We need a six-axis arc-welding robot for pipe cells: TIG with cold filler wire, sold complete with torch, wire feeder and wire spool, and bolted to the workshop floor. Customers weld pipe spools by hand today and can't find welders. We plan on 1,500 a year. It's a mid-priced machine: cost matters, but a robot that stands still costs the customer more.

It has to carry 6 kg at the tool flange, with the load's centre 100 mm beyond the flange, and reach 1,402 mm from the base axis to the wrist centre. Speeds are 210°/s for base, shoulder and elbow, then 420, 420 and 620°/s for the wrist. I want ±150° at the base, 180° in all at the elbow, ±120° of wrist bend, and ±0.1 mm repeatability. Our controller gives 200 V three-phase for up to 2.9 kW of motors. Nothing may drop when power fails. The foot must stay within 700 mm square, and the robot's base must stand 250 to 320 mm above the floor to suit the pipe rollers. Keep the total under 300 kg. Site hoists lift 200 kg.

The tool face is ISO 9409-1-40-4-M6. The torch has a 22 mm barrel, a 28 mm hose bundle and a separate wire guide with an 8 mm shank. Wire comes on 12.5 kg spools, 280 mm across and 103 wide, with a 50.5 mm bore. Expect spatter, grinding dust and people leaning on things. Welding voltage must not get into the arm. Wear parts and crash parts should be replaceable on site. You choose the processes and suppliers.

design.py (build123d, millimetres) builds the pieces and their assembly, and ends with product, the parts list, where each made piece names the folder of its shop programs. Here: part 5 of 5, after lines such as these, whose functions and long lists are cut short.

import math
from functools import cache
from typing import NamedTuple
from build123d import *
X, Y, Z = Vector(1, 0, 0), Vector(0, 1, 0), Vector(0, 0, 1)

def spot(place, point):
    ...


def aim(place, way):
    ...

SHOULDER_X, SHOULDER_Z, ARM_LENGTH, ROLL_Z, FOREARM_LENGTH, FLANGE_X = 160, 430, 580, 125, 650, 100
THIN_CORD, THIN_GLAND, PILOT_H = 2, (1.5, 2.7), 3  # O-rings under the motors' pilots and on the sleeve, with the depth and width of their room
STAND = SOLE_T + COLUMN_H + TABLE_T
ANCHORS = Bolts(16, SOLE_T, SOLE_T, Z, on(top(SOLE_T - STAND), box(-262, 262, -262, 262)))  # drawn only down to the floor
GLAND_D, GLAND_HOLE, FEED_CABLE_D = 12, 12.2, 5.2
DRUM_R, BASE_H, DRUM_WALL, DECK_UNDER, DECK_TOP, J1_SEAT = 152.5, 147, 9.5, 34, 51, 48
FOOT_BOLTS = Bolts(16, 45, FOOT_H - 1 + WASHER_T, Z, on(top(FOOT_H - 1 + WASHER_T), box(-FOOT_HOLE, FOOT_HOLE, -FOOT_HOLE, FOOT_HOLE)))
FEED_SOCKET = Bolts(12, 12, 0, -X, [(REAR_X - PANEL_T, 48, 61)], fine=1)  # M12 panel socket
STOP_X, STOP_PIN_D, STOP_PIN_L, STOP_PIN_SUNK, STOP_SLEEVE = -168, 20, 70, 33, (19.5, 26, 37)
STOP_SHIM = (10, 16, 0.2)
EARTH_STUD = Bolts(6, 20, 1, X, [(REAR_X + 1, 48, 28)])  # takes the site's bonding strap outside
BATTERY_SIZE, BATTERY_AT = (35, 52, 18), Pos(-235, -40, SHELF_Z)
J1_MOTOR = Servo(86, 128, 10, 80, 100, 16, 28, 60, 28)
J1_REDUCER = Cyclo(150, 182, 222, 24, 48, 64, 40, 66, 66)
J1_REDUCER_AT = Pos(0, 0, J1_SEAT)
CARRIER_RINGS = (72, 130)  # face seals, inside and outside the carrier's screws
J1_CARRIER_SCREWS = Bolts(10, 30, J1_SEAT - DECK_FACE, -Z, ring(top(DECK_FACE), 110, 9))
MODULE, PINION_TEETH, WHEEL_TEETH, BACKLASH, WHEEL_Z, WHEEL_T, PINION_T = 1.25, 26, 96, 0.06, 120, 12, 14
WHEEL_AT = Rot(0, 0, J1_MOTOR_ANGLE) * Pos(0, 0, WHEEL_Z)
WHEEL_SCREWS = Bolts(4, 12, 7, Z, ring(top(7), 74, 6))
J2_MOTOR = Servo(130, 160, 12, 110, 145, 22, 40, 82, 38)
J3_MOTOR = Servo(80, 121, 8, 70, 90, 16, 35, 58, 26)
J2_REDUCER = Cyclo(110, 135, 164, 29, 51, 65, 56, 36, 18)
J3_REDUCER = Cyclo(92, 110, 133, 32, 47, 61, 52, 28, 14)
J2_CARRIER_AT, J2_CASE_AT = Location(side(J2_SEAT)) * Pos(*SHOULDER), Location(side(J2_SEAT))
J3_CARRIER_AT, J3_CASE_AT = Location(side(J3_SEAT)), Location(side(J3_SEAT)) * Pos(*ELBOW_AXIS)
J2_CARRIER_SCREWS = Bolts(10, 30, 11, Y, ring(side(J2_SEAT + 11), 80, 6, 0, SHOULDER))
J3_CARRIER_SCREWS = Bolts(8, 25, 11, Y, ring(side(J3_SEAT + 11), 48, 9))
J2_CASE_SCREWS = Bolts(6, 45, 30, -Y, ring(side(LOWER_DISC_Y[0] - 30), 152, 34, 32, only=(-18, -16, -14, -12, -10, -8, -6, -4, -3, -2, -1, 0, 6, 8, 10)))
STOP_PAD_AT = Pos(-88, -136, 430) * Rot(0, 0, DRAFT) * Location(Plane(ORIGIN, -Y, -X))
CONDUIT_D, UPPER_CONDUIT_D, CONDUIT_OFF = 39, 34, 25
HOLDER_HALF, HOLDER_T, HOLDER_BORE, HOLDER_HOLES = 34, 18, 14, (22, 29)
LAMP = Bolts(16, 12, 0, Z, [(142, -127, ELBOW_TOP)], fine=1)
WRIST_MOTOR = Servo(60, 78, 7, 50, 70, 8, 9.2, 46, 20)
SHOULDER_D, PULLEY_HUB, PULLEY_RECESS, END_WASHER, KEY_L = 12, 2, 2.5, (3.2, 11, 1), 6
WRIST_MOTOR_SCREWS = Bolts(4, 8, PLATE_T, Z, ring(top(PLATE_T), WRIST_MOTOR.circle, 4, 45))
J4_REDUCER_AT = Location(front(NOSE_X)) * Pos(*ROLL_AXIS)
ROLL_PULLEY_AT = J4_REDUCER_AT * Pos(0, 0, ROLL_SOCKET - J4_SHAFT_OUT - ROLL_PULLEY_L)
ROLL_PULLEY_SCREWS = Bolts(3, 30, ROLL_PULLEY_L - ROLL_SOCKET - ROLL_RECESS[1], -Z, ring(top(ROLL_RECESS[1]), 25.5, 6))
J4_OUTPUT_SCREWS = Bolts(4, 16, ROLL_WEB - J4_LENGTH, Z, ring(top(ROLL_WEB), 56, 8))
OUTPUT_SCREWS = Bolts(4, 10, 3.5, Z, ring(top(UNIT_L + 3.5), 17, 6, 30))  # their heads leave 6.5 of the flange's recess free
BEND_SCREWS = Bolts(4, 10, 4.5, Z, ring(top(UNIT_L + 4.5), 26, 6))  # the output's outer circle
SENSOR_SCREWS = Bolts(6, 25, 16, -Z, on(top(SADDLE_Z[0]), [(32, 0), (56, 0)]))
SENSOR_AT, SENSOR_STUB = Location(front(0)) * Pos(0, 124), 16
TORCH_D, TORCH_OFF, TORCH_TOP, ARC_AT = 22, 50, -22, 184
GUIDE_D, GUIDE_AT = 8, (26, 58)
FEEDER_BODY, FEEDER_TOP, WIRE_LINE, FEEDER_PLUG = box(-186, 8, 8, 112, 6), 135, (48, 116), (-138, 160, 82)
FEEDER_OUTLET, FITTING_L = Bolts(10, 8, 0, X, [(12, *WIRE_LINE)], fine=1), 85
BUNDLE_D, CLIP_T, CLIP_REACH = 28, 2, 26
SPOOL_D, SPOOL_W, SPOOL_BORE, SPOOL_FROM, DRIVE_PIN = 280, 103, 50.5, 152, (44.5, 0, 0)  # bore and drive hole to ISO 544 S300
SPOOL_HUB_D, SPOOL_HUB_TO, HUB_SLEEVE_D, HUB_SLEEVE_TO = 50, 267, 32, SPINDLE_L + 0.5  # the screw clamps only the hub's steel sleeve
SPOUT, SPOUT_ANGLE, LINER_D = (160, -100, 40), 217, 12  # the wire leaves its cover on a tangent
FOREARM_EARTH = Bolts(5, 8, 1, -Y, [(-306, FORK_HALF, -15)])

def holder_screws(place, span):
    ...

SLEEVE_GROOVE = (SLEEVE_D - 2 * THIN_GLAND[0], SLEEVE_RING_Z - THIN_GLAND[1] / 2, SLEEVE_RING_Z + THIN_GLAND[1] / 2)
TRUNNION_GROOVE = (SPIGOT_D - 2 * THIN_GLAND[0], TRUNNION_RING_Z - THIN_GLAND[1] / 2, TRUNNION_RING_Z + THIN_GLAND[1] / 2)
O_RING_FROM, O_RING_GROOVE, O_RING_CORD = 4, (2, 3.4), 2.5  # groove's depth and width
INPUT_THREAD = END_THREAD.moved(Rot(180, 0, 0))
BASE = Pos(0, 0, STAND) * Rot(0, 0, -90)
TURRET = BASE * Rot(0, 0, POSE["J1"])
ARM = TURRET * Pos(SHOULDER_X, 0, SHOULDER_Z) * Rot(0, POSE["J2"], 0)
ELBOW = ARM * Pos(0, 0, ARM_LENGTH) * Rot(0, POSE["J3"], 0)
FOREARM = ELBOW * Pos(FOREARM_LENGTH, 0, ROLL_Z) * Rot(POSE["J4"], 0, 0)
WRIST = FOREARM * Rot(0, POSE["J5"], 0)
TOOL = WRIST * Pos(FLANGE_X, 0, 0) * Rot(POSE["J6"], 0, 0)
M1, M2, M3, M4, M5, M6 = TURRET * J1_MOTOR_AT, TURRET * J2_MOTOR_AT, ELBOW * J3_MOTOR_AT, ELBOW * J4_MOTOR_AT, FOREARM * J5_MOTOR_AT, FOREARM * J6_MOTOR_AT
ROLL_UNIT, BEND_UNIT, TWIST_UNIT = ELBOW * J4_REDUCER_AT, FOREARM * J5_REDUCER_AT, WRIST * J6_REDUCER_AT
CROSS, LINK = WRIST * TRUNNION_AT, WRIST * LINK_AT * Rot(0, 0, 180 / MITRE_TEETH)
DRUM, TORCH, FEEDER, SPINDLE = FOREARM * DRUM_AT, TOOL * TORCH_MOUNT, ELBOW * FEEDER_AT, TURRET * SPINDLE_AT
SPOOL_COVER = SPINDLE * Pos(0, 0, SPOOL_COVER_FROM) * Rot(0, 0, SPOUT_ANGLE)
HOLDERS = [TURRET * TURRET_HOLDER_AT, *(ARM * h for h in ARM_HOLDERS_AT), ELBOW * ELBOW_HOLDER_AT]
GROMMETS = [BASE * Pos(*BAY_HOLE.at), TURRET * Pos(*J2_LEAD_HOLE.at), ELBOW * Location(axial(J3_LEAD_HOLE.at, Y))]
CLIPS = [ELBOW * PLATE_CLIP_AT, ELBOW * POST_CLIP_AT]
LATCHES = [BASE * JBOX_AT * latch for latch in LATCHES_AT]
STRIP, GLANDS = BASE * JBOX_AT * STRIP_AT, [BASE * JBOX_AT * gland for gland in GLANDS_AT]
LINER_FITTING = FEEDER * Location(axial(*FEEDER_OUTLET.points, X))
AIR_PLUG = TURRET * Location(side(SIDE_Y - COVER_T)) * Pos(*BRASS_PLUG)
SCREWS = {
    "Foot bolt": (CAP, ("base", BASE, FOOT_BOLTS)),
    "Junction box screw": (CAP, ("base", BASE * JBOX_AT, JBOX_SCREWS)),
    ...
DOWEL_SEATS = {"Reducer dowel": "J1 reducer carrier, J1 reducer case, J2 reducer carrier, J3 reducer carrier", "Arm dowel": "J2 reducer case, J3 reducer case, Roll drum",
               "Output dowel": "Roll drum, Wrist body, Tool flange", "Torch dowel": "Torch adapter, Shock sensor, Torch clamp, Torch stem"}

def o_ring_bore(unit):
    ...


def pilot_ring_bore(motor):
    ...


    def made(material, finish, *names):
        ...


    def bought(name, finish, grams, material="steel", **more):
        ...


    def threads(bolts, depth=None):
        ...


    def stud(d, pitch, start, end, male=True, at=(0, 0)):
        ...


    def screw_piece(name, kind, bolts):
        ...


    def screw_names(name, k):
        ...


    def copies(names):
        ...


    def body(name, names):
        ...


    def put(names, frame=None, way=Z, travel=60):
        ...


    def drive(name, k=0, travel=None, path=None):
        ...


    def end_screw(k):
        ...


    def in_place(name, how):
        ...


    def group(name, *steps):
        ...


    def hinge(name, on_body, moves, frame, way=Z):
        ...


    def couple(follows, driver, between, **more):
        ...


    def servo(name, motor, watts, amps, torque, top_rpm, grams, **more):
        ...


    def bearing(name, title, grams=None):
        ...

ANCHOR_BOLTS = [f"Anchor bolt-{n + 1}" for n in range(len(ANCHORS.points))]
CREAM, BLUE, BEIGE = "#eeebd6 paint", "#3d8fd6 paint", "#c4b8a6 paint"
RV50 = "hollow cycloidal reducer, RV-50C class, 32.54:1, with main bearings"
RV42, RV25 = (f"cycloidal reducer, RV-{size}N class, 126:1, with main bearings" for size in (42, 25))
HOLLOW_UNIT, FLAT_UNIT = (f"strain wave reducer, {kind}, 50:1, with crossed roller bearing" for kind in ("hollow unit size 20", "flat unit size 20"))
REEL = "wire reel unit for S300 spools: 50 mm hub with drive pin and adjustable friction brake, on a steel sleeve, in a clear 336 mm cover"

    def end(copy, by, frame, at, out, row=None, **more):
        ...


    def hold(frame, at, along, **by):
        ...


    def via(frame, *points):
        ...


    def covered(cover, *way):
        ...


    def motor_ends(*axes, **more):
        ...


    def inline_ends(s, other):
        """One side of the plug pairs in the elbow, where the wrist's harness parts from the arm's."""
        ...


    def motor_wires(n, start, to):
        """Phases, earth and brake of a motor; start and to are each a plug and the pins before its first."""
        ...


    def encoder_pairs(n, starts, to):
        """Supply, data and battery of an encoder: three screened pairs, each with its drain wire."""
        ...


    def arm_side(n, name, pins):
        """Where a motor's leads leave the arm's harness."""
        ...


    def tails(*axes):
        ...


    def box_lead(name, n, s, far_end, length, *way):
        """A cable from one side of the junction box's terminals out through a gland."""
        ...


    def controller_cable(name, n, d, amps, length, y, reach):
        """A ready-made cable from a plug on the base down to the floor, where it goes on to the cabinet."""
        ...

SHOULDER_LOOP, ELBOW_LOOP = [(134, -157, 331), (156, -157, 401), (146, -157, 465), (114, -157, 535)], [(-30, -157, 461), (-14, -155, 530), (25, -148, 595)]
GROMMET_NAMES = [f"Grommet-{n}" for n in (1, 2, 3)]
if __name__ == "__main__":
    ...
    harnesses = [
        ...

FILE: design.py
        # Threaded through the J4 tube before its motor plugs get their housings
        {"name": "Wrist", "after": "Long tie post-1",
         "ends": {**inline_ends(1, "Arm"), **motor_ends(5, 6, fitted_in_place=True), "forearm earth": end("Earth screw-3", "ring M5", FOREARM, *FOREARM_EARTH.mouths, Z, -Y)},
         "holds": {"elbow tie": hold(ELBOW, (34, -17, 130), X, tie="Short tie post-2"),
                   "forearm tie": hold(FOREARM, (-328, -4, 0), X, tie="Long tie post-1"),
                   "J5 fork": hold(FOREARM, (-245, -35, 0), X, body="forearm")},
         "runs": [["wrist power", 90, "elbow tie"], ["wrist encoder", 80, "elbow tie"],
                  covered("sleeve", "elbow tie", 304, *via(ELBOW, (80, -7, 126), (120, 0, ROLL_Z), (240, 0, ROLL_Z)), "forearm tie"),
                  ["forearm tie", 96, *via(FOREARM, (-285, -33, 0)), "J5 fork"], ["forearm tie", 65, "forearm earth"], *tails(5, 6)],
         "wires": [*(wire for n in (5, 6) for wire in motor_wires(n, arm_side(n, "power", 6), (f"J{n} power", 0))), ["PE", "wrist power.13", "forearm earth.1", "AWG20 PTFE green-yellow", 0]],
         "cables": [pair for n in (5, 6) for pair in encoder_pairs(n, [("wrist encoder", 9 * (n - 5) + k) for k in (0, 3, 6)], (f"J{n} encoder", 0))]},
        box_lead("Feeder lead", 1, -1, end("Feeder socket-1", "M12 4", BASE, FEED_SOCKET.mouths[0] - X * 15, -X, Z), 530, (-270, 240, -200), (-370, 190, -130), (-425, 85, 15)),
        box_lead("Controller lead", 2, 1, {"by": "open", "at": spot(BASE, (-420, 270, 3 - STAND)), "out": aim(BASE, X)}, 435, (-130, 246, -235), (-260, 255, -265)),
        controller_cable("Power cable", 1, 16, 8, 490, 20, -540), controller_cable("Signal cable", 2, 12, 0.1, 560, 70, -580),
        {"name": "Battery lead", "after": "Strap screw-1",
         "ends": {"pack": end("Encoder battery-1", "lead", BASE * BATTERY_AT, (-8, BATTERY_SIZE[1] / 2, 10), Y, X), "board": {"board": "Battery board-1", "ref": "J1"}},
         "runs": [["pack", 60, *via(BASE, (-243, 4, 138), (-244, 18, 148)), "board"]],
         "wires": [["CELL1", "pack.1", "board.1", "AWG26 red", 0.001], ["GND", "pack.2", "board.2", "AWG26 black", 0.001]]},
    ]

    def led(body, frame, *points):
        return [[body, p] for p in via(frame, *points)]

    def leaves(body, frame, at, way):
        return [body, spot(frame, at), aim(frame, way)]

    # The soft zipped jackets in which the harness lies loose over J2 and J3, drawn as cables
    jackets = [
        {"d": CONDUIT_D, "finish": "black rubber",
         "through": [leaves("turret", HOLDERS[0], (0, CONDUIT_OFF, HOLDER_T / 2), Z), *led("turret", TURRET, *SHOULDER_LOOP[:2]), *led("lower arm", TURRET, *SHOULDER_LOOP[2:]),
                     leaves("lower arm", HOLDERS[1], (0, CONDUIT_OFF, -HOLDER_T / 2), Z)]},
        {"d": UPPER_CONDUIT_D, "finish": "black rubber",
         "through": [leaves("lower arm", HOLDERS[2], (0, CONDUIT_OFF, HOLDER_T / 2), Z), *led("lower arm", ARM, *ELBOW_LOOP[:2]), *led("elbow", ARM, *ELBOW_LOOP[2:]),
                     leaves("elbow", HOLDERS[3], (0, CONDUIT_OFF, -HOLDER_T / 2), Z)]},
    ]
    # The filler wire's two liners; then the hose package and the sensor lead that come with the torch, which the cell's limits on J4 to J6 protect
    # Welding current, gas and cooling water stay inside that package and the torch, both bought; all four are drawn as plain cables
    liners = [
        {"d": LINER_D, "finish": "#2f8fe0 plastic",
         "through": [leaves("turret", SPOOL_COVER, SPOUT, X), *led("turret", TURRET, (-484, 235, 747), (-763, 170, 875), (-868, 100, 1000)),
                     *led("lower arm", TURRET, (-747, 20, 1245), (-553, -20, 1341)), *led("elbow", TURRET, (-280, -50, 1360)), leaves("elbow", FEEDER, (-206, *WIRE_LINE), X)]},
        {"d": 9, "finish": "black rubber",
         "through": [leaves("elbow", LINER_FITTING, (0, 0, FITTING_L), Z), *led("elbow", ELBOW, (205, -42, 381), (285, -5, 398), (322, -95, 318), (330, -140, 221),
                                                                        (411, -150, 137), (560, -150, 128)),
                     *led("forearm", ELBOW, (712, -160, 214)), *led("tool", ELBOW, (883, -170, 271)), leaves("tool", TORCH, (*GUIDE_AT, 4), Z)]},
        {"d": BUNDLE_D - 1, "finish": "black rubber",
         "through": [*led("base", TURRET, (-560, -380, 14 - STAND), (-380, -290, -200)), *led("turret", TURRET, (-286, -190, 200), (-209, -170, 571)),
                     *led("elbow", TURRET, (-200, -150, 956), (-165, -150, 1110), (-85, -150, 1203)), *(leaves("elbow", clip, (0, -CLIP_REACH, BUNDLE_D / 2 + CLIP_T), X) for clip in CLIPS),
                     *led("elbow", ELBOW, (255, -15, 365), (296, -70, 294), (360, -105, 209), (439, -115, 167), (548, -120, 174)), *led("forearm", ELBOW, (688, -125, 233)),
                     *led("tool", ELBOW, (871, -145, 234)), leaves("tool", TORCH, (0, TORCH_OFF, TORCH_TOP), Z)]},
        {"d": 5, "finish": "black rubber",
         "through": [leaves("elbow", FEEDER, (7, 90, 60), X), *led("elbow", ELBOW, (170, 10, 340), (290, 15, 372), (335, -85, 312), (325, -155, 215), (405, -165, 122), (565, -160, 110)),
                     *led("forearm", ELBOW, (715, -150, 200)), *led("tool", ELBOW, (790, -112, 250)), leaves("tool", TOOL * SENSOR_AT, (0, 0, 14), Z)]},
    ]

    sub_assemblies = [
        group("J1 reducer", put("J1 reducer carrier, J1 reducer case, J1 reducer input"), drive("Reducer dowel"), drive("Reducer dowel", 1),
              put("J1 O-ring", TURRET), put("Centre gear", TURRET), drive("Centre gear screw")),
        group("J1 stop", put("Stop carrier"), put("Stop pin", BASE), put("Stop sleeve", BASE)),
        group("base", put("Base"), put("J1 main lip seal", BASE, travel=120), drive("Outlet plug"),
              drive("Short tie post", path=[(0, 0, 15), (-140, 0, 0)])),
        group("sleeve", put("Cable sleeve"), put("Sleeve O-ring", BASE, travel=130)),
        group("J1 motor", put("J1 motor, J1 motor rotor"), put("Pinion", M1), put("Pinion washer", M1), drive("Pinion screw")),
        group("J2 reducer", put("J2 reducer carrier, J2 reducer case"), drive("Reducer dowel", 2), drive("Arm dowel")),
        group("J2 motor", put("J2 motor, J2 motor rotor"), put("J2 reducer input", M2), drive("J2 input screw")),
        group("J3 reducer", put("J3 reducer carrier, J3 reducer case"), drive("Reducer dowel", 3), drive("Arm dowel", 1), put("J3 O-ring", ELBOW, -Y)),
        group("J3 motor", put("J3 motor, J3 motor rotor"), put("J3 reducer input", M3), drive("J3 input screw")),
        group("elbow", put("Elbow housing"), drive("Short tie post", 1, 200), drive("Short tie post", 2, path=[(0, 0, -10), (0, -140, 0)]),
              put("J3 lip seal", ELBOW, -Y, 140), drive("Vent plug", 2)),
        group("roll pulley", put("Roll pulley"), put("Pulley bearing inner, Pulley bearing outer", ROLL_UNIT)),
        group("J4 reducer", put("J4 reducer case, J4 reducer output, J4 reducer input"), put("@roll pulley", ROLL_UNIT, -Z), drive("Roll pulley screw")),
        group("J4 motor", put("Wrist motor-1, Wrist motor rotor-1"), put("Motor bracket", M4), drive("Wrist motor screw"), put("Roll motor pulley", M4), *end_screw(0)),
        group("roll drum", put("Roll drum"), drive("Output dowel", travel=80), put("Roll bearing inner, Roll bearing outer", DRUM, -Z), drive("Arm dowel", 2)),
        group("J5 reducer", put("Wrist reducer case-1, Wrist reducer output-1, Wrist reducer input-1")),
        group("wrist body", put("Wrist body"), drive("Output dowel", 1)),
        group("tool flange", put("Tool flange"), drive("Output dowel", 2)),
        group("link shaft", put("Link shaft"), put("Link bearing inner, Link bearing outer", LINK, -Z)),
        group("J6 reducer", put("Wrist reducer case-2, Wrist reducer output-2, Wrist reducer input-2"), put("@link shaft", LINK, -Z),
              put("Shim-2", LINK, -Z), put("Key-2", LINK, X), put("Mitre gear-2", LINK, -Z), drive("End washer", 6), drive("Link screw")),
        group("cross shaft", put("Cross shaft"), put("Cross bearing inner-2, Cross bearing outer-2", CROSS, -Z)),
        group("trunnion", put("Trunnion"), put("Trunnion O-ring", CROSS, -Z), put("Cross lip seal", CROSS), put("@cross shaft", CROSS), put("Cross bearing inner-1, Cross bearing outer-1", CROSS, -Z),
              put("Shim-1", CROSS, -Z), {"put": ["Key-1"], "path": [aim(CROSS, X * 3), aim(CROSS, -Z * 30)]}, put("Mitre gear-1", CROSS, -Z), drive("End washer", 5), drive("Mitre screw")),
        *(group(f"J{n + 4} motor", put(f"Wrist motor-{n + 1}, Wrist motor rotor-{n + 1}"), put(f"Motor plate-{n}", motor), drive("Wrist motor screw", n),
                put(f"Small pulley-{n}", motor), *end_screw(n)) for n, motor in ((1, M5), (2, M6))),
        group("connector plate", put("Connector plate"), put("Base socket-1, Base socket-2", BASE, -X), drive("Socket screw"), put("Feeder socket", BASE, -X),
              drive("Earth stud"), put("Earth nut", BASE, -X)),
        group("side cover", put("Side cover"), put("Blanking plug", AIR_PLUG), put("Plug nut", AIR_PLUG, -Z), put("Conduit holder-1", TURRET, Y), drive("Holder screw")),
        group("elbow cover", put("Elbow cover"), put("Conduit holder-2", ELBOW, Y), drive("Holder screw", 3)),
    ]
    arm_steps = [
        put("Turret"), drive("Short tie post", 4, path=[(0, 0, -10), (-20, 70, 0), (0, 0, 200)]), drive("Short tie post", 3, path=[(0, 0, -10), (0, 70, 0), (0, 0, 200)]),
        put("J1 lip seal", TURRET, -Z), put("@J1 reducer", TURRET, -Z), drive("J1 case screw"), put("Stop block", TURRET, -Z), drive("Stop block screw"), drive("Tub screw"),
        put("Carrier O-ring, Outer carrier O-ring", BASE, -Z), put("@base", BASE, -Z, 160), drive("J1 carrier screw"), put("@sleeve", BASE, -Z, 170), drive("Sleeve screw"),
        put("@J1 stop", BASE, Y, 200), drive("Stop tail screw"), put("Stop shim", BASE, -Y), drive("Stop ear screw"),
        drive("Grease nipple"), drive("Vent plug"), put("J1 pilot O-ring", TURRET, travel=200), put("@J1 motor", TURRET, travel=200), drive("J1 motor screw"),

        put("J2 lip seal", TURRET, -Y), put("@J2 reducer", TURRET, -Y, 90), drive("J2 carrier screw"), put("J2 O-ring", TURRET, -Y), drive("Vent plug", 1),
        put("J2 pilot O-ring", TURRET, Y), put("@J2 motor", TURRET, Y, 120), drive("J2 motor screw"), put("Lower arm", ARM, -Y), drive("J2 case screw"),
        put("@J3 reducer", ELBOW, Y), drive("J3 case screw", travel=80), put("@elbow", ELBOW, Y, 120), drive("J3 carrier screw"),
        put("J3 pilot O-ring", ELBOW, Y), put("@J3 motor", ELBOW, Y, 120), drive("J3 motor screw", travel=150), drive("Grease nipple", 1),

        put("@J4 reducer", DRUM, travel=90), drive("J4 case screw"), put("@J4 motor", ELBOW, -Y, 140), in_place("J4 belt", "wound"), drive("Sheet washer", 1), drive("Bracket screw"),
        put("@roll drum", DRUM, travel=80), drive("J4 output screw"), put("Cable tube", DRUM, travel=160), drive("Tube screw"), drive("Drum plug screw"), drive("Drum plug screw", 1),
        put("Forearm", FOREARM, X), drive("Forearm screw"), drive("Long tie post", travel=130),
        put("@wrist body", WRIST, X, 120), put("@J5 reducer", FOREARM, -Y), drive("Wrist case screw"), drive("Wrist output screw", travel=90),
        put("@J6 reducer", WRIST, X, 90), put("End ring", WRIST, X), drive("End ring screw"), put("@trunnion", CROSS), drive("Trunnion screw"),
        put("Bend bearing inner, Bend bearing outer", CROSS), put("Circlip", CROSS), drive("Vent plug", 3), drive("Vent plug", 4),
        put("J6 lip seal", WRIST, X), put("@tool flange", TOOL, X), drive("Wrist output screw", 1),
        put("Bend pulley", FOREARM, -Y), *end_screw(4), put("Key-3", CROSS, X), put("Twist pulley", FOREARM, Y), *end_screw(3),

        put("Harness bridge-1, Harness bridge-2", ARM, -Y), drive("Harness clamp screw"), drive("Harness clamp screw", 1),
        put("Board spacer-1, Board spacer-2, Board spacer-3, Board spacer-4", BASE), put("Battery board", BASE), drive("Board screw"),
        put("Encoder battery", BASE), put("Battery strap", BASE), drive("Strap screw"), put("Servo lamp", ELBOW),
        put("@connector plate", BASE, -X), drive("Connector plate screw"), *(put(name, place) for name, place in zip(GROMMET_NAMES, GROMMETS)),
        drive("Earth screw"), drive("Earth screw", 1, 90), drive("Earth screw", 2, 110), put("Battery lid", BASE), drive("Battery lid screw"),
        put("Harness cap-1, Harness cap-2", ARM, -Y), drive("Harness clamp screw", 2), drive("Harness clamp screw", 3),
        put("@J5 motor", M5, travel=100), in_place("J5 belt", "wound"), drive("Motor plate washer"), drive("Motor plate screw"),
        put("@J6 motor", M6, travel=100), in_place("J6 belt", "wound"), drive("Motor plate washer", 1), drive("Motor plate screw", 1),
        put("@side cover", TURRET, -Y, 80), drive("Side cover screw"), put("Turret cover", TURRET), drive("Turret cover screw"),
        put("Arm cover", ARM, -Y), drive("Arm cover screw"), drive("Holder screw", 1), drive("Holder screw", 2), put("@elbow cover", ELBOW, -Y, 80), drive("Elbow cover screw"),
        put("Forearm cover-1", FOREARM, -Y), drive("Forearm cover screw"), put("Forearm cover-2", FOREARM, Y), drive("Forearm cover screw", 1),
        put("Buffer-1, Buffer-2", ARM, X), drive("Buffer screw"), put("Buffer-3", ARM, -X), drive("Buffer screw", 1),
        put("Stop pad", ARM * STOP_PAD_AT), drive("Sheet washer", 2), drive("Stop pad screw"),
    ]

    product = {
        "name": "Six-axis arc-welding robot with TIG torch",
        "yearly": 1500,
        "part_of": "pipe welding cell",
        "stands": False,
        "mounted": ["Pedestal sole-1", *ANCHOR_BOLTS],
        "pieces": {
            **made("mild steel S235", BLUE, "Pedestal sole", "Pedestal wall", "Pedestal top", "Box plate"),
            **made("steel DC01", BEIGE, "Junction box", "Box lip", "Junction box lid"),
            **made("cast iron", CREAM, "Base"),
            **made("ductile iron", CREAM, "Turret"),
            **made("aluminium A356", CREAM, "Lower arm", "Elbow housing", "Roll drum", "Forearm", "Wrist body"),  # come from the foundry heat-treated to T6
            **made("aluminium A380", CREAM, "Turret cover", "Forearm cover"),
            **made("steel DC01", CREAM, "Battery lid", "Side cover", "Arm cover", "Elbow cover"),
            **made("steel DC01", "zinc steel", "Battery strap", "Motor plate", "Motor bracket"),
            **made("mild steel S235", CREAM, "Connector plate", "Feeder plate", "Spool arm"),
            **made("structural steel S355", CREAM, "Spool foot"),
            **made("alloy steel 42CrMo4", "steel", "Centre gear", "Pinion"),
            **made("steel C45", "blackened steel", "Stop block", "End ring", "Tool flange", "Trunnion", "Cross shaft", "Link shaft", "Cable sleeve"),
            **made("steel C45", CREAM, "Stop carrier"),
            **made("free-cutting steel 11SMnPb30", "zinc steel", "Spool spindle", "Torch stem"),
            **made("aluminium 6061-T6", "aluminium", "Small pulley", "Bend pulley", "Twist pulley", "Roll motor pulley", "Roll pulley"),
            **made("aluminium 6061-T6", "aluminium", "Torch adapter", "Sensor saddle", "Torch clamp", "Guide clamp", "Harness bridge", "Harness cap"),
            **made("aluminium 6061-T6", CREAM, "Feeder stand"),
            **made("acetal (POM)", "white plastic", "Cable tube"),
            **made("phenolic laminate", "#d9998c plastic", "Feeder insulator"),
            **made("phenolic laminate", "#6b3d2a plastic", "Post pad", "Cable post"),
            **made("phenolic laminate", "black plastic", "Torch insulator"),
            **made("TPU", "#d8c48e plastic", "Buffer", "Stop pad"),
            **made("FR4", "green plastic", "Battery board"),
            **servo("J1 motor", J1_MOTOR, 800, 4.7, 2.55, 5000, 4300),
            **servo("J2 motor", J2_MOTOR, 1300, 8.0, 4.14, 5000, 7700),
            **servo("J3 motor", J3_MOTOR, 500, 3.1, 1.59, 5000, 2900),
            **servo("Wrist motor", WRIST_MOTOR, 100, 0.9, 0.32, 6000, 1000, threads=threads(WRIST_MOTOR_SCREWS, WRIST_MOTOR.flange)),
            "J1 reducer carrier": bought(RV50, "steel", 5600, threads=threads(J1_CARRIER_SCREWS.within(J1_REDUCER_AT))),
            "J1 reducer case": bought(RV50, "steel", 8400),
            "J1 reducer input": bought(RV50, "steel", 600, threads=threads(WHEEL_SCREWS.moved(Pos(0, 0, WHEEL_Z - J1_SEAT)), 7.5)),
            "J2 reducer carrier": bought(RV42, "steel", 3200, threads=threads(J2_CARRIER_SCREWS.within(J2_CARRIER_AT))),
            "J2 reducer case": bought(RV42, "steel", 3100, threads=threads(J2_CASE_SCREWS.within(J2_CASE_AT), J2_REDUCER.flange_to - J2_REDUCER.flange_from)),
            "J2 reducer input": bought(RV42, "steel", 250),
            "J3 reducer carrier": bought(RV25, "steel", 2000, threads=threads(J3_CARRIER_SCREWS.within(J3_CARRIER_AT))),
            "J3 reducer case": bought(RV25, "steel", 1800),
            "J3 reducer input": bought(RV25, "steel", 130),
            "J4 reducer case": bought(HOLLOW_UNIT, "steel", 800),
            "J4 reducer output": bought(HOLLOW_UNIT, "steel", 450, threads=threads(J4_OUTPUT_SCREWS)),
            "J4 reducer input": bought(HOLLOW_UNIT, "steel", 130, threads=threads(ROLL_PULLEY_SCREWS.moved(ROLL_PULLEY_AT).within(J4_REDUCER_AT))),
            "Wrist reducer case": bought(FLAT_UNIT, "steel", 400),
            "Wrist reducer output": bought(FLAT_UNIT, "steel", 180, threads=threads(OUTPUT_SCREWS) + threads(BEND_SCREWS)),
            "Wrist reducer input": bought(FLAT_UNIT, "steel", 70, threads=threads(INPUT_THREAD)),
            "Mitre gear": bought("ground mitre gear, module 1, 20 teeth, bore 8 with keyway", "steel", 14),
            "Key": bought(f"parallel key DIN 6885 A 2 x 2 x {KEY_L}", "steel", 0.2),
            "Shim": bought("shim ring 8 x 12 x 1", "steel", 0.5),
            "Circlip": bought("circlip DIN 471, 35 x 1.5", "blackened steel", 4, "spring steel", flexible=True),
            "Pinion washer": bought("large washer 5.3 x 20 x 1.5", "zinc steel", 3),
            **bearing("Cross bearing", "sealed ball bearing 6800-2RS, 10 x 19 x 5", 5.5),
            **bearing("Link bearing", "BEARING 6901"),
            **bearing("Bend bearing", "sealed ball bearing 6907-2RS, 35 x 55 x 10", 75),
            **bearing("Pulley bearing", "sealed ball bearing 6809-2RS, 45 x 58 x 7", 40),
            **bearing("Roll bearing", "sealed ball bearing 6818-2RS, 90 x 115 x 13", 280),
            **{f"{joint} belt": bought(f"toothed belt HTD {length}-3M-6", "black rubber", length / 60, "rubber") for joint, length in (("J4", 282), ("J5", 390), ("J6", 564))},
            **{f"{joint} lip seal": bought(f"radial shaft seal {size}, NBR", "black rubber", grams, "rubber NBR")
               for joint, size, grams in (("J1", "45 x 60 x 7", 14), ("J1 main", "182 x 200 x 8", 80), ("J2", "135 x 160 x 12", 110), ("J3", "110 x 130 x 12", 70),
                                          ("J6", "45 x 52 x 4", 4), ("Cross", "10 x 17 x 5", 2))},
            **{f"{joint} O-ring": {"bought": f"ORING {o_ring_bore(unit)}x{O_RING_CORD}"} for joint, unit in (("J1", J1_REDUCER), ("J2", J2_REDUCER), ("J3", J3_REDUCER))},
            **{f"J{n} pilot O-ring": {"bought": f"ORING {pilot_ring_bore(motor)}x{THIN_CORD}"} for n, motor in enumerate((J1_MOTOR, J2_MOTOR, J3_MOTOR), 1)},
            **{name: {"bought": f"ORING {bore}x{O_RING_CORD}"} for name, bore in zip(("Carrier O-ring", "Outer carrier O-ring"), CARRIER_RINGS)},
            "Trunnion O-ring": {"bought": f"ORING {TRUNNION_GROOVE[0]:g}x{THIN_CORD}"},
            "Sleeve O-ring": {"bought": f"ORING {SLEEVE_GROOVE[0]:g}x{THIN_CORD}"},
            "Anchor bolt": bought(f"hexagon-head floor anchor M{ANCHORS.size}", "zinc steel", 65, hosted=True),
            "Base dowel": {"bought": "ISO2338 10x30"},
            "Stop pin": {"bought": f"ISO2338 {STOP_PIN_D}x{STOP_PIN_L}"},
            "Stop sleeve": bought("urethane bush {} x {} x {}, 95 Shore A".format(*STOP_SLEEVE), "black plastic", 10, "TPU"),
            "Stop shim": bought("shim ring DIN 988, {} x {} x {}".format(*STOP_SHIM), "steel", 0.2),
            "Earth nut": {"bought": f"ISO4032 M{EARTH_STUD.size}"},
            "Tool dowel": {"bought": "ISO2338 6x16"},
            "Foot washer": {"bought": "ISO7089 M16"},
            "Plug nut": {"bought": "ISO4035 M10x1"},
            "Blanking plug": bought("brass blanking plug M10x1", "brass", 22, "brass", threads=stud(10, 1, 0, -9)),
            "Box latch": bought("enclosure lid catch", "black plastic", 6, "PA6"),  # lever and keeper, drawn shut as one piece
            "Terminal strip": bought("screw terminal block, 4 ways, 2.5 mm2, 16 A 250 V", "black plastic", 25, "PA6"),
            "Cable gland": bought("cable gland M12x1.5", "grey plastic", 4, "PA6", threads=stud(GLAND_D, 1.5, 0, -8)),
            "Gland nut": bought("gland lock nut M12x1.5", "grey plastic", 1, "PA6", threads=stud(GLAND_D, 1.5, 5, 0, False)),
            "Feeder socket": bought("M12 panel socket with its cable, 4 poles 4 A 250 V", "zinc steel", 14, "brass", threads=stud(FEED_SOCKET.size, FEED_SOCKET.pitch, 0, -FEED_SOCKET.length)),
            "Base socket": bought("heavy-duty bulkhead connector, size 10B, 42 poles 10 A 250 V", "grey paint", 150, "aluminium"),
            "Base plug": bought("heavy-duty plug with hood and gland, size 10B, 42 poles 10 A 250 V", "grey paint", 220, "aluminium"),
            "Board spacer": bought("nylon spacer 3.2 x 6 x 5", "white plastic", 0.2, "PA6"),
            "Encoder battery": bought("primary battery pack 3.6 V, 2 x ER17500, with fuse and lead", "#7a4fa0 plastic", 45, "PVC"),

            "Conduit holder": bought("split harness clamp, 14 mm, with M5 inserts", "black plastic", 45, "PA6", threads=threads(holder_screws(Pos(), HOLDER_HOLES[1]), 8)),
            "Grommet": bought("split strain-relief grommet with flange, 8 mm, for a 24 mm hole", "black rubber", 4, "rubber CR"),
            "Bundle clip": bought("P-clip 28 mm", "zinc steel", 28),
            "Servo lamp": bought("LED dome lamp 24 V 0.5 W, M16x1, with solder lugs", "#f5df10 plastic", 25, "PC", threads=stud(LAMP.size, LAMP.pitch, 0, -LAMP.length)),
            "Wire feeder": bought("cold wire feeder with gear motor 24 V 40 W", "#cfd2d6 paint", 3500, "aluminium", threads=threads(FEEDER_OUTLET)),
            "Liner fitting": bought("wire liner connector M10x1, with union nut", "brass", 90, "brass", threads=stud(FEEDER_OUTLET.size, FEEDER_OUTLET.pitch, 0, -FEEDER_OUTLET.length)),
            "Wire spool": bought("spool of filler wire, 280 x 103, 12.5 kg", "#b9bcc2 plastic", 13000),
            "Hub sleeve": bought(REEL, "zinc steel", 300),
            "Spool hub": bought(REEL, "black plastic", 250, "PA6", threads=stud(SPOOL_HUB_D, 3, SPOOL_HUB_TO, SPOOL_HUB_TO - 16)),
            "Spool cover": bought(REEL, "clear", 325, "PC"),
            "Hand nut": bought("hand nut for the spool hub, M50x3", "black plastic", 15, "PA6", threads=stud(SPOOL_HUB_D, 3, SPOOL_FROM + SPOOL_W, SPOOL_HUB_TO, False)),
            "Spool retainer": bought("large washer 13 x 37 x 3", "zinc steel", 22),
            "Spool lid": bought("clear clip-on lid for the spool cover, 336 mm", "clear", 340, "PC"),
            "Shock sensor": bought("torch shock sensor, sprung, 24 V contact, with lead", "#8d9092 paint", 650, "aluminium", threads=threads(SENSOR_SCREWS.within(SENSOR_AT))),
            "TIG torch": bought("TIG machine torch 200 A, water-cooled, 22 mm barrel", "black plastic", 380, "copper", threads=stud(10, 1, 138, 148, at=(0, TORCH_OFF))),
            "Gas cup": bought("alumina gas cup no. 8", "#e6a3b4 paint", 35, "ceramic", threads=stud(10, 1, 138, 148, False, (0, TORCH_OFF))),
            "Wire guide": bought("filler wire guide", "brass", 120, "brass", threads=stud(GUIDE_D, 1, 124, 134, at=GUIDE_AT)),
            "Wire nozzle": bought("filler wire nozzle with union nut", "copper", 8, "copper", threads=stud(GUIDE_D, 1, 126, 134, False, GUIDE_AT)),
            **{name: screw_piece(name, kind, sets[0][2]) for name, (kind, *sets) in SCREWS.items()},
        },
        "bodies": {
            **body("base", "Base"),
            **body("turret", "Turret, J1 reducer case, J1 O-ring, J1 pilot O-ring, J2 pilot O-ring, J1 lip seal, J1 motor, Stop block, Turret cover, Side cover, Blanking plug, Plug nut, Conduit holder-1, Grommet-2, J2 motor, "
                   "J2 reducer carrier, J2 lip seal, Spool foot, Spool arm, Spool spindle, Hub sleeve, Spool cover, Spool lid, Spool retainer"),
            **body("spool", "Spool hub, Wire spool, Hand nut"),
            **body("lower arm", "Lower arm, Arm cover, J2 reducer case, J2 O-ring, J3 reducer case, J3 O-ring, Buffer-1, Buffer-2, Buffer-3, Stop pad, "
                   "Harness bridge-1, Harness bridge-2, Harness cap-1, Harness cap-2"),
            **body("elbow", "Elbow housing, Elbow cover, Conduit holder-2, Grommet-3, Servo lamp, J3 motor, J3 pilot O-ring, J3 reducer carrier, J3 lip seal, Wrist motor-1, Motor bracket, J4 belt, J4 reducer case, "
                   "Roll bearing inner, Pulley bearing outer, Feeder stand, Feeder plate, Feeder insulator, Wire feeder, Liner fitting, Post pad, Cable post, Bundle clip-1, Bundle clip-2"),
            **body("forearm", "Forearm, Roll drum, J4 reducer output, Roll bearing outer, Cable tube, Forearm cover-1, Forearm cover-2, Wrist motor-2, Wrist motor-3, Motor plate-1, "
                   "Motor plate-2, J5 belt, J6 belt, Wrist reducer case-1, Bend bearing outer"),
            **body("wrist", "Wrist body, Wrist reducer output-1, Trunnion, Bend bearing inner, Circlip, Cross bearing outer-1, Cross bearing outer-2, Link bearing outer, "
                   "Wrist reducer case-2, End ring, J6 lip seal, Cross lip seal, Trunnion O-ring"),
            **body("tool", "Tool flange, Wrist reducer output-2, Tool dowel, Torch adapter, Sensor saddle, Shock sensor, Torch stem, Torch insulator, Torch clamp, TIG torch, Gas cup, "
                   "Guide clamp, Wire guide, Wire nozzle"),
            **body("J1 input", "J1 reducer input, Centre gear"),
            **body("J1 rotor", "J1 motor rotor, Pinion, Pinion washer"),
            **body("J2 rotor", "J2 motor rotor, J2 reducer input"),
            **body("J3 rotor", "J3 motor rotor, J3 reducer input"),
            **body("J4 input", "J4 reducer input, Roll pulley, Pulley bearing inner"),
            **body("J4 rotor", "Wrist motor rotor-1, Roll motor pulley"),
            **body("J5 input", "Wrist reducer input-1, Bend pulley"),
            **body("J5 rotor", "Wrist motor rotor-2, Small pulley-1"),
            **body("J6 input", "Wrist reducer input-2, Link shaft, Link bearing inner, Mitre gear-2, Shim-2, Key-2"),
            **body("J6 cross shaft", "Cross shaft, Cross bearing inner-1, Cross bearing inner-2, Mitre gear-1, Shim-1, Key-1, Key-3, Twist pulley"),
            **body("J6 rotor", "Wrist motor rotor-3, Small pulley-2"),
        },
        # Screws and set screws go in with thread locker, grease plugs and nipples with sealant, the wrist reducers' faces with liquid gasket, and none is listed as a join
        # Each bearing is pressed by one ring, and slides on the other. Inner rings on steel (k5), dowels (m6) and lip seals (0.3 oversize) are drawn at the nominal size of their seats, each with a shoulder or floor behind it
        "joins": [
            *([f"Pedestal wall-{n}", other, "weld"] for n in range(1, 5) for other in ("Pedestal sole-1", "Pedestal top-1", f"Pedestal wall-{n % 4 + 1}")),  # MAG fillets
            ["Box plate-1", "Pedestal top-1", "weld"],
            *([f"Box lip-{n}", "Junction box-1", "weld"] for n in (1, 2)),  # spot welds
            *([pin, seat, "press"] for name, seats in DOWEL_SEATS.items() for k, seat in enumerate(copies(seats)) for pin in screw_names(name, k)),
            *([*copies(pair), "press"] for pair in (
                "Base dowel-1, Pedestal top", "Base dowel-2, Pedestal top", "Stop pin, Stop carrier", "Stop sleeve, Stop pin", "Tool dowel, Torch adapter",
                "J1 main lip seal, Base", "J1 lip seal, Turret", "J2 lip seal, Turret", "J3 lip seal, Elbow housing", "J6 lip seal, End ring", "Cross lip seal, Trunnion",
                "Grommet-1, Base", "Grommet-2, Turret", "Grommet-3, Elbow housing",
                "Roll bearing outer, Roll drum", "Bend bearing outer, Forearm", "Pulley bearing inner, Roll pulley",
                "Link bearing inner, Link shaft", "Cross bearing inner-1, Cross shaft", "Cross bearing inner-2, Cross shaft")),
            ["Spool lid-1", "Spool cover-1", "snap"],
            ["Torch clamp-1", "TIG torch-1", "clamp"],
            *([f"Base socket-{n}", f"Base plug-{n}", "snap"] for n in (1, 2)),  # the socket's two levers are swung over the hood's pegs by hand, and are drawn shut
        ],
        "joints": [
            hinge("J1", "base", "turret", TURRET), hinge("J2", "turret", "lower arm", ARM, Y), hinge("J3", "lower arm", "elbow", ELBOW, Y),
            hinge("J4", "elbow", "forearm", DRUM), hinge("J5", "forearm", "wrist", WRIST, Y), hinge("J6", "wrist", "tool", TWIST_UNIT),
            hinge("J1 input", "turret", "J1 input", TURRET * WHEEL_AT), hinge("J1 rotor", "turret", "J1 rotor", M1, -Z),
            hinge("J2 rotor", "turret", "J2 rotor", M2, -Z), hinge("J3 rotor", "elbow", "J3 rotor", M3, -Z),
            hinge("J4 input", "elbow", "J4 input", ROLL_UNIT), hinge("J4 rotor", "elbow", "J4 rotor", M4),
            hinge("J5 input", "forearm", "J5 input", BEND_UNIT), hinge("J5 rotor", "forearm", "J5 rotor", M5, -Z),
            hinge("J6 input", "wrist", "J6 input", TWIST_UNIT), hinge("J6 cross shaft", "wrist", "J6 cross shaft", CROSS), hinge("J6 rotor", "forearm", "J6 rotor", M6),
            {**hinge("spool", "turret", "spool", SPINDLE), "holds_by": copies("Hub sleeve, Spool hub")},
        ],
        "couples": [
            couple("J1 input", "J1", "J1 reducer input, J1 reducer case", ratio=-32.54, unit=True),
            couple("J1 rotor", "J1 input", "Pinion, Centre gear", ratio=-WHEEL_TEETH / PINION_TEETH),
            couple("J2 rotor", "J2", "J2 reducer input, J2 reducer case", ratio=-125, unit=True),
            couple("J3 rotor", "J3", "J3 reducer input, J3 reducer carrier", ratio=125, unit=True),
            couple("J4 input", "J4", "J4 reducer input, J4 reducer output", ratio=-50, unit=True),
            couple("J4 rotor", "J4 input", "Roll motor pulley, Roll pulley", belt="J4 belt-1"),
            couple("J5 input", "J5", "Wrist reducer input-1, Wrist reducer output-1", ratio=-50, unit=True),
            couple("J5 rotor", "J5 input", "Small pulley-1, Bend pulley", belt="J5 belt-1"),
            couple("J6 input", "J6", "Wrist reducer input-2, Wrist reducer output-2", ratio=-50, unit=True),
            couple("J6 cross shaft", "J6 input", "Mitre gear-1, Mitre gear-2", ratio=-1),
            couple("J6 rotor", "J6 cross shaft", "Small pulley-2, Twist pulley", belt="J6 belt-1"),  # the belt passes J5, so this rotor also turns once for each turn of J5
        ],
        # Motor torque x ratio x efficiency (0.8 cycloidal, 0.7 strain wave), and no more than the reducer bears; the motors peak at three times their torque
        # At full speed J1 to J6 ask 4205, 4375, 4375, 4667, 4550 and 5167 rpm of their motors; a flat size 20 unit bears 17 N m, and 39 at peak
        "drives": [
            {"joint": "J1", "by": copies("J1 motor, J1 motor rotor"), "rated": 244, "peak": 730, "speed": 210, "brake": True},
            {"joint": "J2", "by": copies("J2 motor, J2 motor rotor"), "rated": 410, "peak": 1030, "speed": 210, "brake": True},
            {"joint": "J3", "by": copies("J3 motor, J3 motor rotor"), "rated": 159, "peak": 477, "speed": 210, "brake": True},
            {"joint": "J4", "by": copies("Wrist motor-1, Wrist motor rotor-1"), "rated": 14, "peak": 43, "speed": 420, "brake": True},
            {"joint": "J5", "by": copies("Wrist motor-2, Wrist motor rotor-2"), "rated": 14, "peak": 34, "speed": 420, "brake": True},
            {"joint": "J6", "by": copies("Wrist motor-3, Wrist motor rotor-3"), "rated": 11, "peak": 33, "speed": 620, "brake": True, "with": "J5"},
        ],
        "tools": [{"on": "Tool flange-1", "at": TOOL.position, "payload_kg": 6}],
        # A new J4 belt goes in through the elbow cover, over the wrist harness's two plugs
        # The arm is built and wired on an open stand, where a hand reaches under its base, and is then craned onto the pedestal in its transport pose
        "order": [
            put("Pedestal sole"), *(put(f"Pedestal wall-{n}", BASE, travel=260) for n in range(1, 5)), put("Pedestal top", BASE), put("Box plate", BASE, Y),
            put("Base dowel-1, Base dowel-2", BASE), put(", ".join(ANCHOR_BOLTS), BASE),
            *sub_assemblies, group("arm", *arm_steps), put("@arm", BASE),
            *({"put": [f"{name}-{n + 1}"], "path": [Z * 55, aim(BASE, (p.X, 0, 0))]} for n, p in enumerate(FOOT_BOLTS.points) for name in ("Foot washer", "Foot bolt")),
            drive("Blanking bolt"), drive("Crown plug"),

            group("junction box", put("Junction box"), put("Box lip-1, Box lip-2", BASE, Y)),
            put("@junction box", BASE, Y), drive("Sheet washer", travel=160), drive("Junction box screw", travel=160),
            *(step for n, place in enumerate(GLANDS, 1) for step in (put(f"Cable gland-{n}", place), {"put": [f"Gland nut-{n}"], "path": [aim(place, -Z * 10), aim(BASE, Y * 130)]})),
            put("Terminal strip", STRIP, travel=160), drive("Terminal strip screw", travel=160), put("Junction box lid", BASE, Y),
            *(step for k, place in enumerate(LATCHES) for step in (put(f"Box latch-{k + 1}", place), drive("Latch screw", k))),
            put("Feeder stand", ELBOW), drive("Stand screw"), put("Feeder plate", FEEDER), drive("Feeder plate screw"), put("Feeder insulator", FEEDER), drive("Insulator washer", 3), drive("Pad screw"),
            put("Wire feeder", FEEDER), drive("Feeder screw"),
            group("cable post", put("Post pad"), put("Cable post", ELBOW), drive("Post washer"), drive("Post screw")), put("@cable post", ELBOW),
            drive("Insulator washer"), drive("Post pad screw"),
            *(step for k, place in enumerate(CLIPS) for step in (put(f"Bundle clip-{k + 1}", place), drive("Clip screw", k))), put("Liner fitting", LINER_FITTING),
            group("spool holder", put("Spool arm"), put("Spool foot", TURRET, -Y), drive("Spool foot washer", 1), drive("Spool arm screw"), put("Spool spindle", SPINDLE), drive("Spindle screw")),
            put("@spool holder", SPINDLE, travel=200), drive("Spool foot washer"), drive("Spool foot screw"),
            put("Hub sleeve, Spool hub, Spool cover", SPINDLE, travel=140), put("Spool retainer", SPINDLE), drive("Spindle screw", 1),
            *(put(name, SPINDLE, travel=140) for name in ("Wire spool", "Hand nut", "Spool lid")),
            group("sensor", put("Shock sensor"), drive("Torch dowel", 1)),
            group("torch mount", put("Torch adapter"), put("Tool dowel", TOOL, -X), drive("Torch dowel"), put("Sensor saddle", TOOL), drive("Saddle screw"),
                  put("@sensor", TOOL), drive("Sensor screw")),
            group("stem", put("Torch stem"), drive("Torch dowel", 3)),
            group("torch", put("Torch clamp"), drive("Torch dowel", 2), put("Torch insulator", TORCH, -Y), drive("Insulator washer", 1), drive("Clamp screw"),
                  put("@stem", TORCH, -Y), drive("Insulator washer", 2), drive("Insulator screw"),
                  put("TIG torch", TORCH, -Z, 220), drive("Pinch screw"), put("Guide clamp", TORCH, travel=130), drive("Guide screw"),
                  put("Wire guide", TORCH, -Z, 200), drive("Guide screw", 1), put("Gas cup", TORCH), put("Wire nozzle", TORCH)),
            put("@torch mount", TOOL, X), drive("Adapter screw"), put("@torch", TOOL, X), drive("Stem screw"),
            put("Base plug-1, Base plug-2", BASE, -X),
        ],
        "harnesses": harnesses,
        "cables": jackets + liners,
        "show": [
            {"move": {"J1": 3, "J2": 1, "J3": -11, "J5": 15, "J6": 5}, "seconds": 0.6},
            {"move": {"J1": -109, "J2": 3, "J3": -9, "J4": 28, "J5": -1, "J6": -43}, "seconds": 1.3},
            {"move": {"J1": -93, "J2": -3, "J3": -4, "J4": 23, "J5": 2, "J6": -33}, "seconds": 0.9, "steady": True},
            {"move": {"J1": -76, "J2": -1, "J3": -6, "J4": 18, "J5": 3, "J6": -24}, "seconds": 0.9, "steady": True},
            {"move": {"J1": -40, "J2": -20, "J3": -10, "J4": -20, "J5": 35, "J6": 35}, "seconds": 0.8},
            {"move": {"J1": 65, "J2": 35, "J3": -45, "J4": 36, "J5": -10, "J6": -53}, "seconds": 1.3},
            {"move": {"J1": 0, "J2": 0, "J3": 0, "J4": 0, "J5": 0, "J6": 0}, "seconds": 1.1},
        ],
        # The arm's 144 kg, with an estimated 95 kg of pedestal and 30 kg of welding equipment; loads: the payload at 3 g, and a full spool with a hand leaning on it
        "spec": {"grams": 269000, "volts": 200, "watts": 2900, "mates": [["Tool flange-1", "PCD 40"]],
                 "loads": [{"on": "Tool flange-1", "newtons": 180, "way": -Z}, {"on": "Spool spindle-1", "newtons": 340, "way": -Z, "at": spot(SPINDLE, (0, 0, SPOOL_FROM + SPOOL_W / 2))}]},
    }
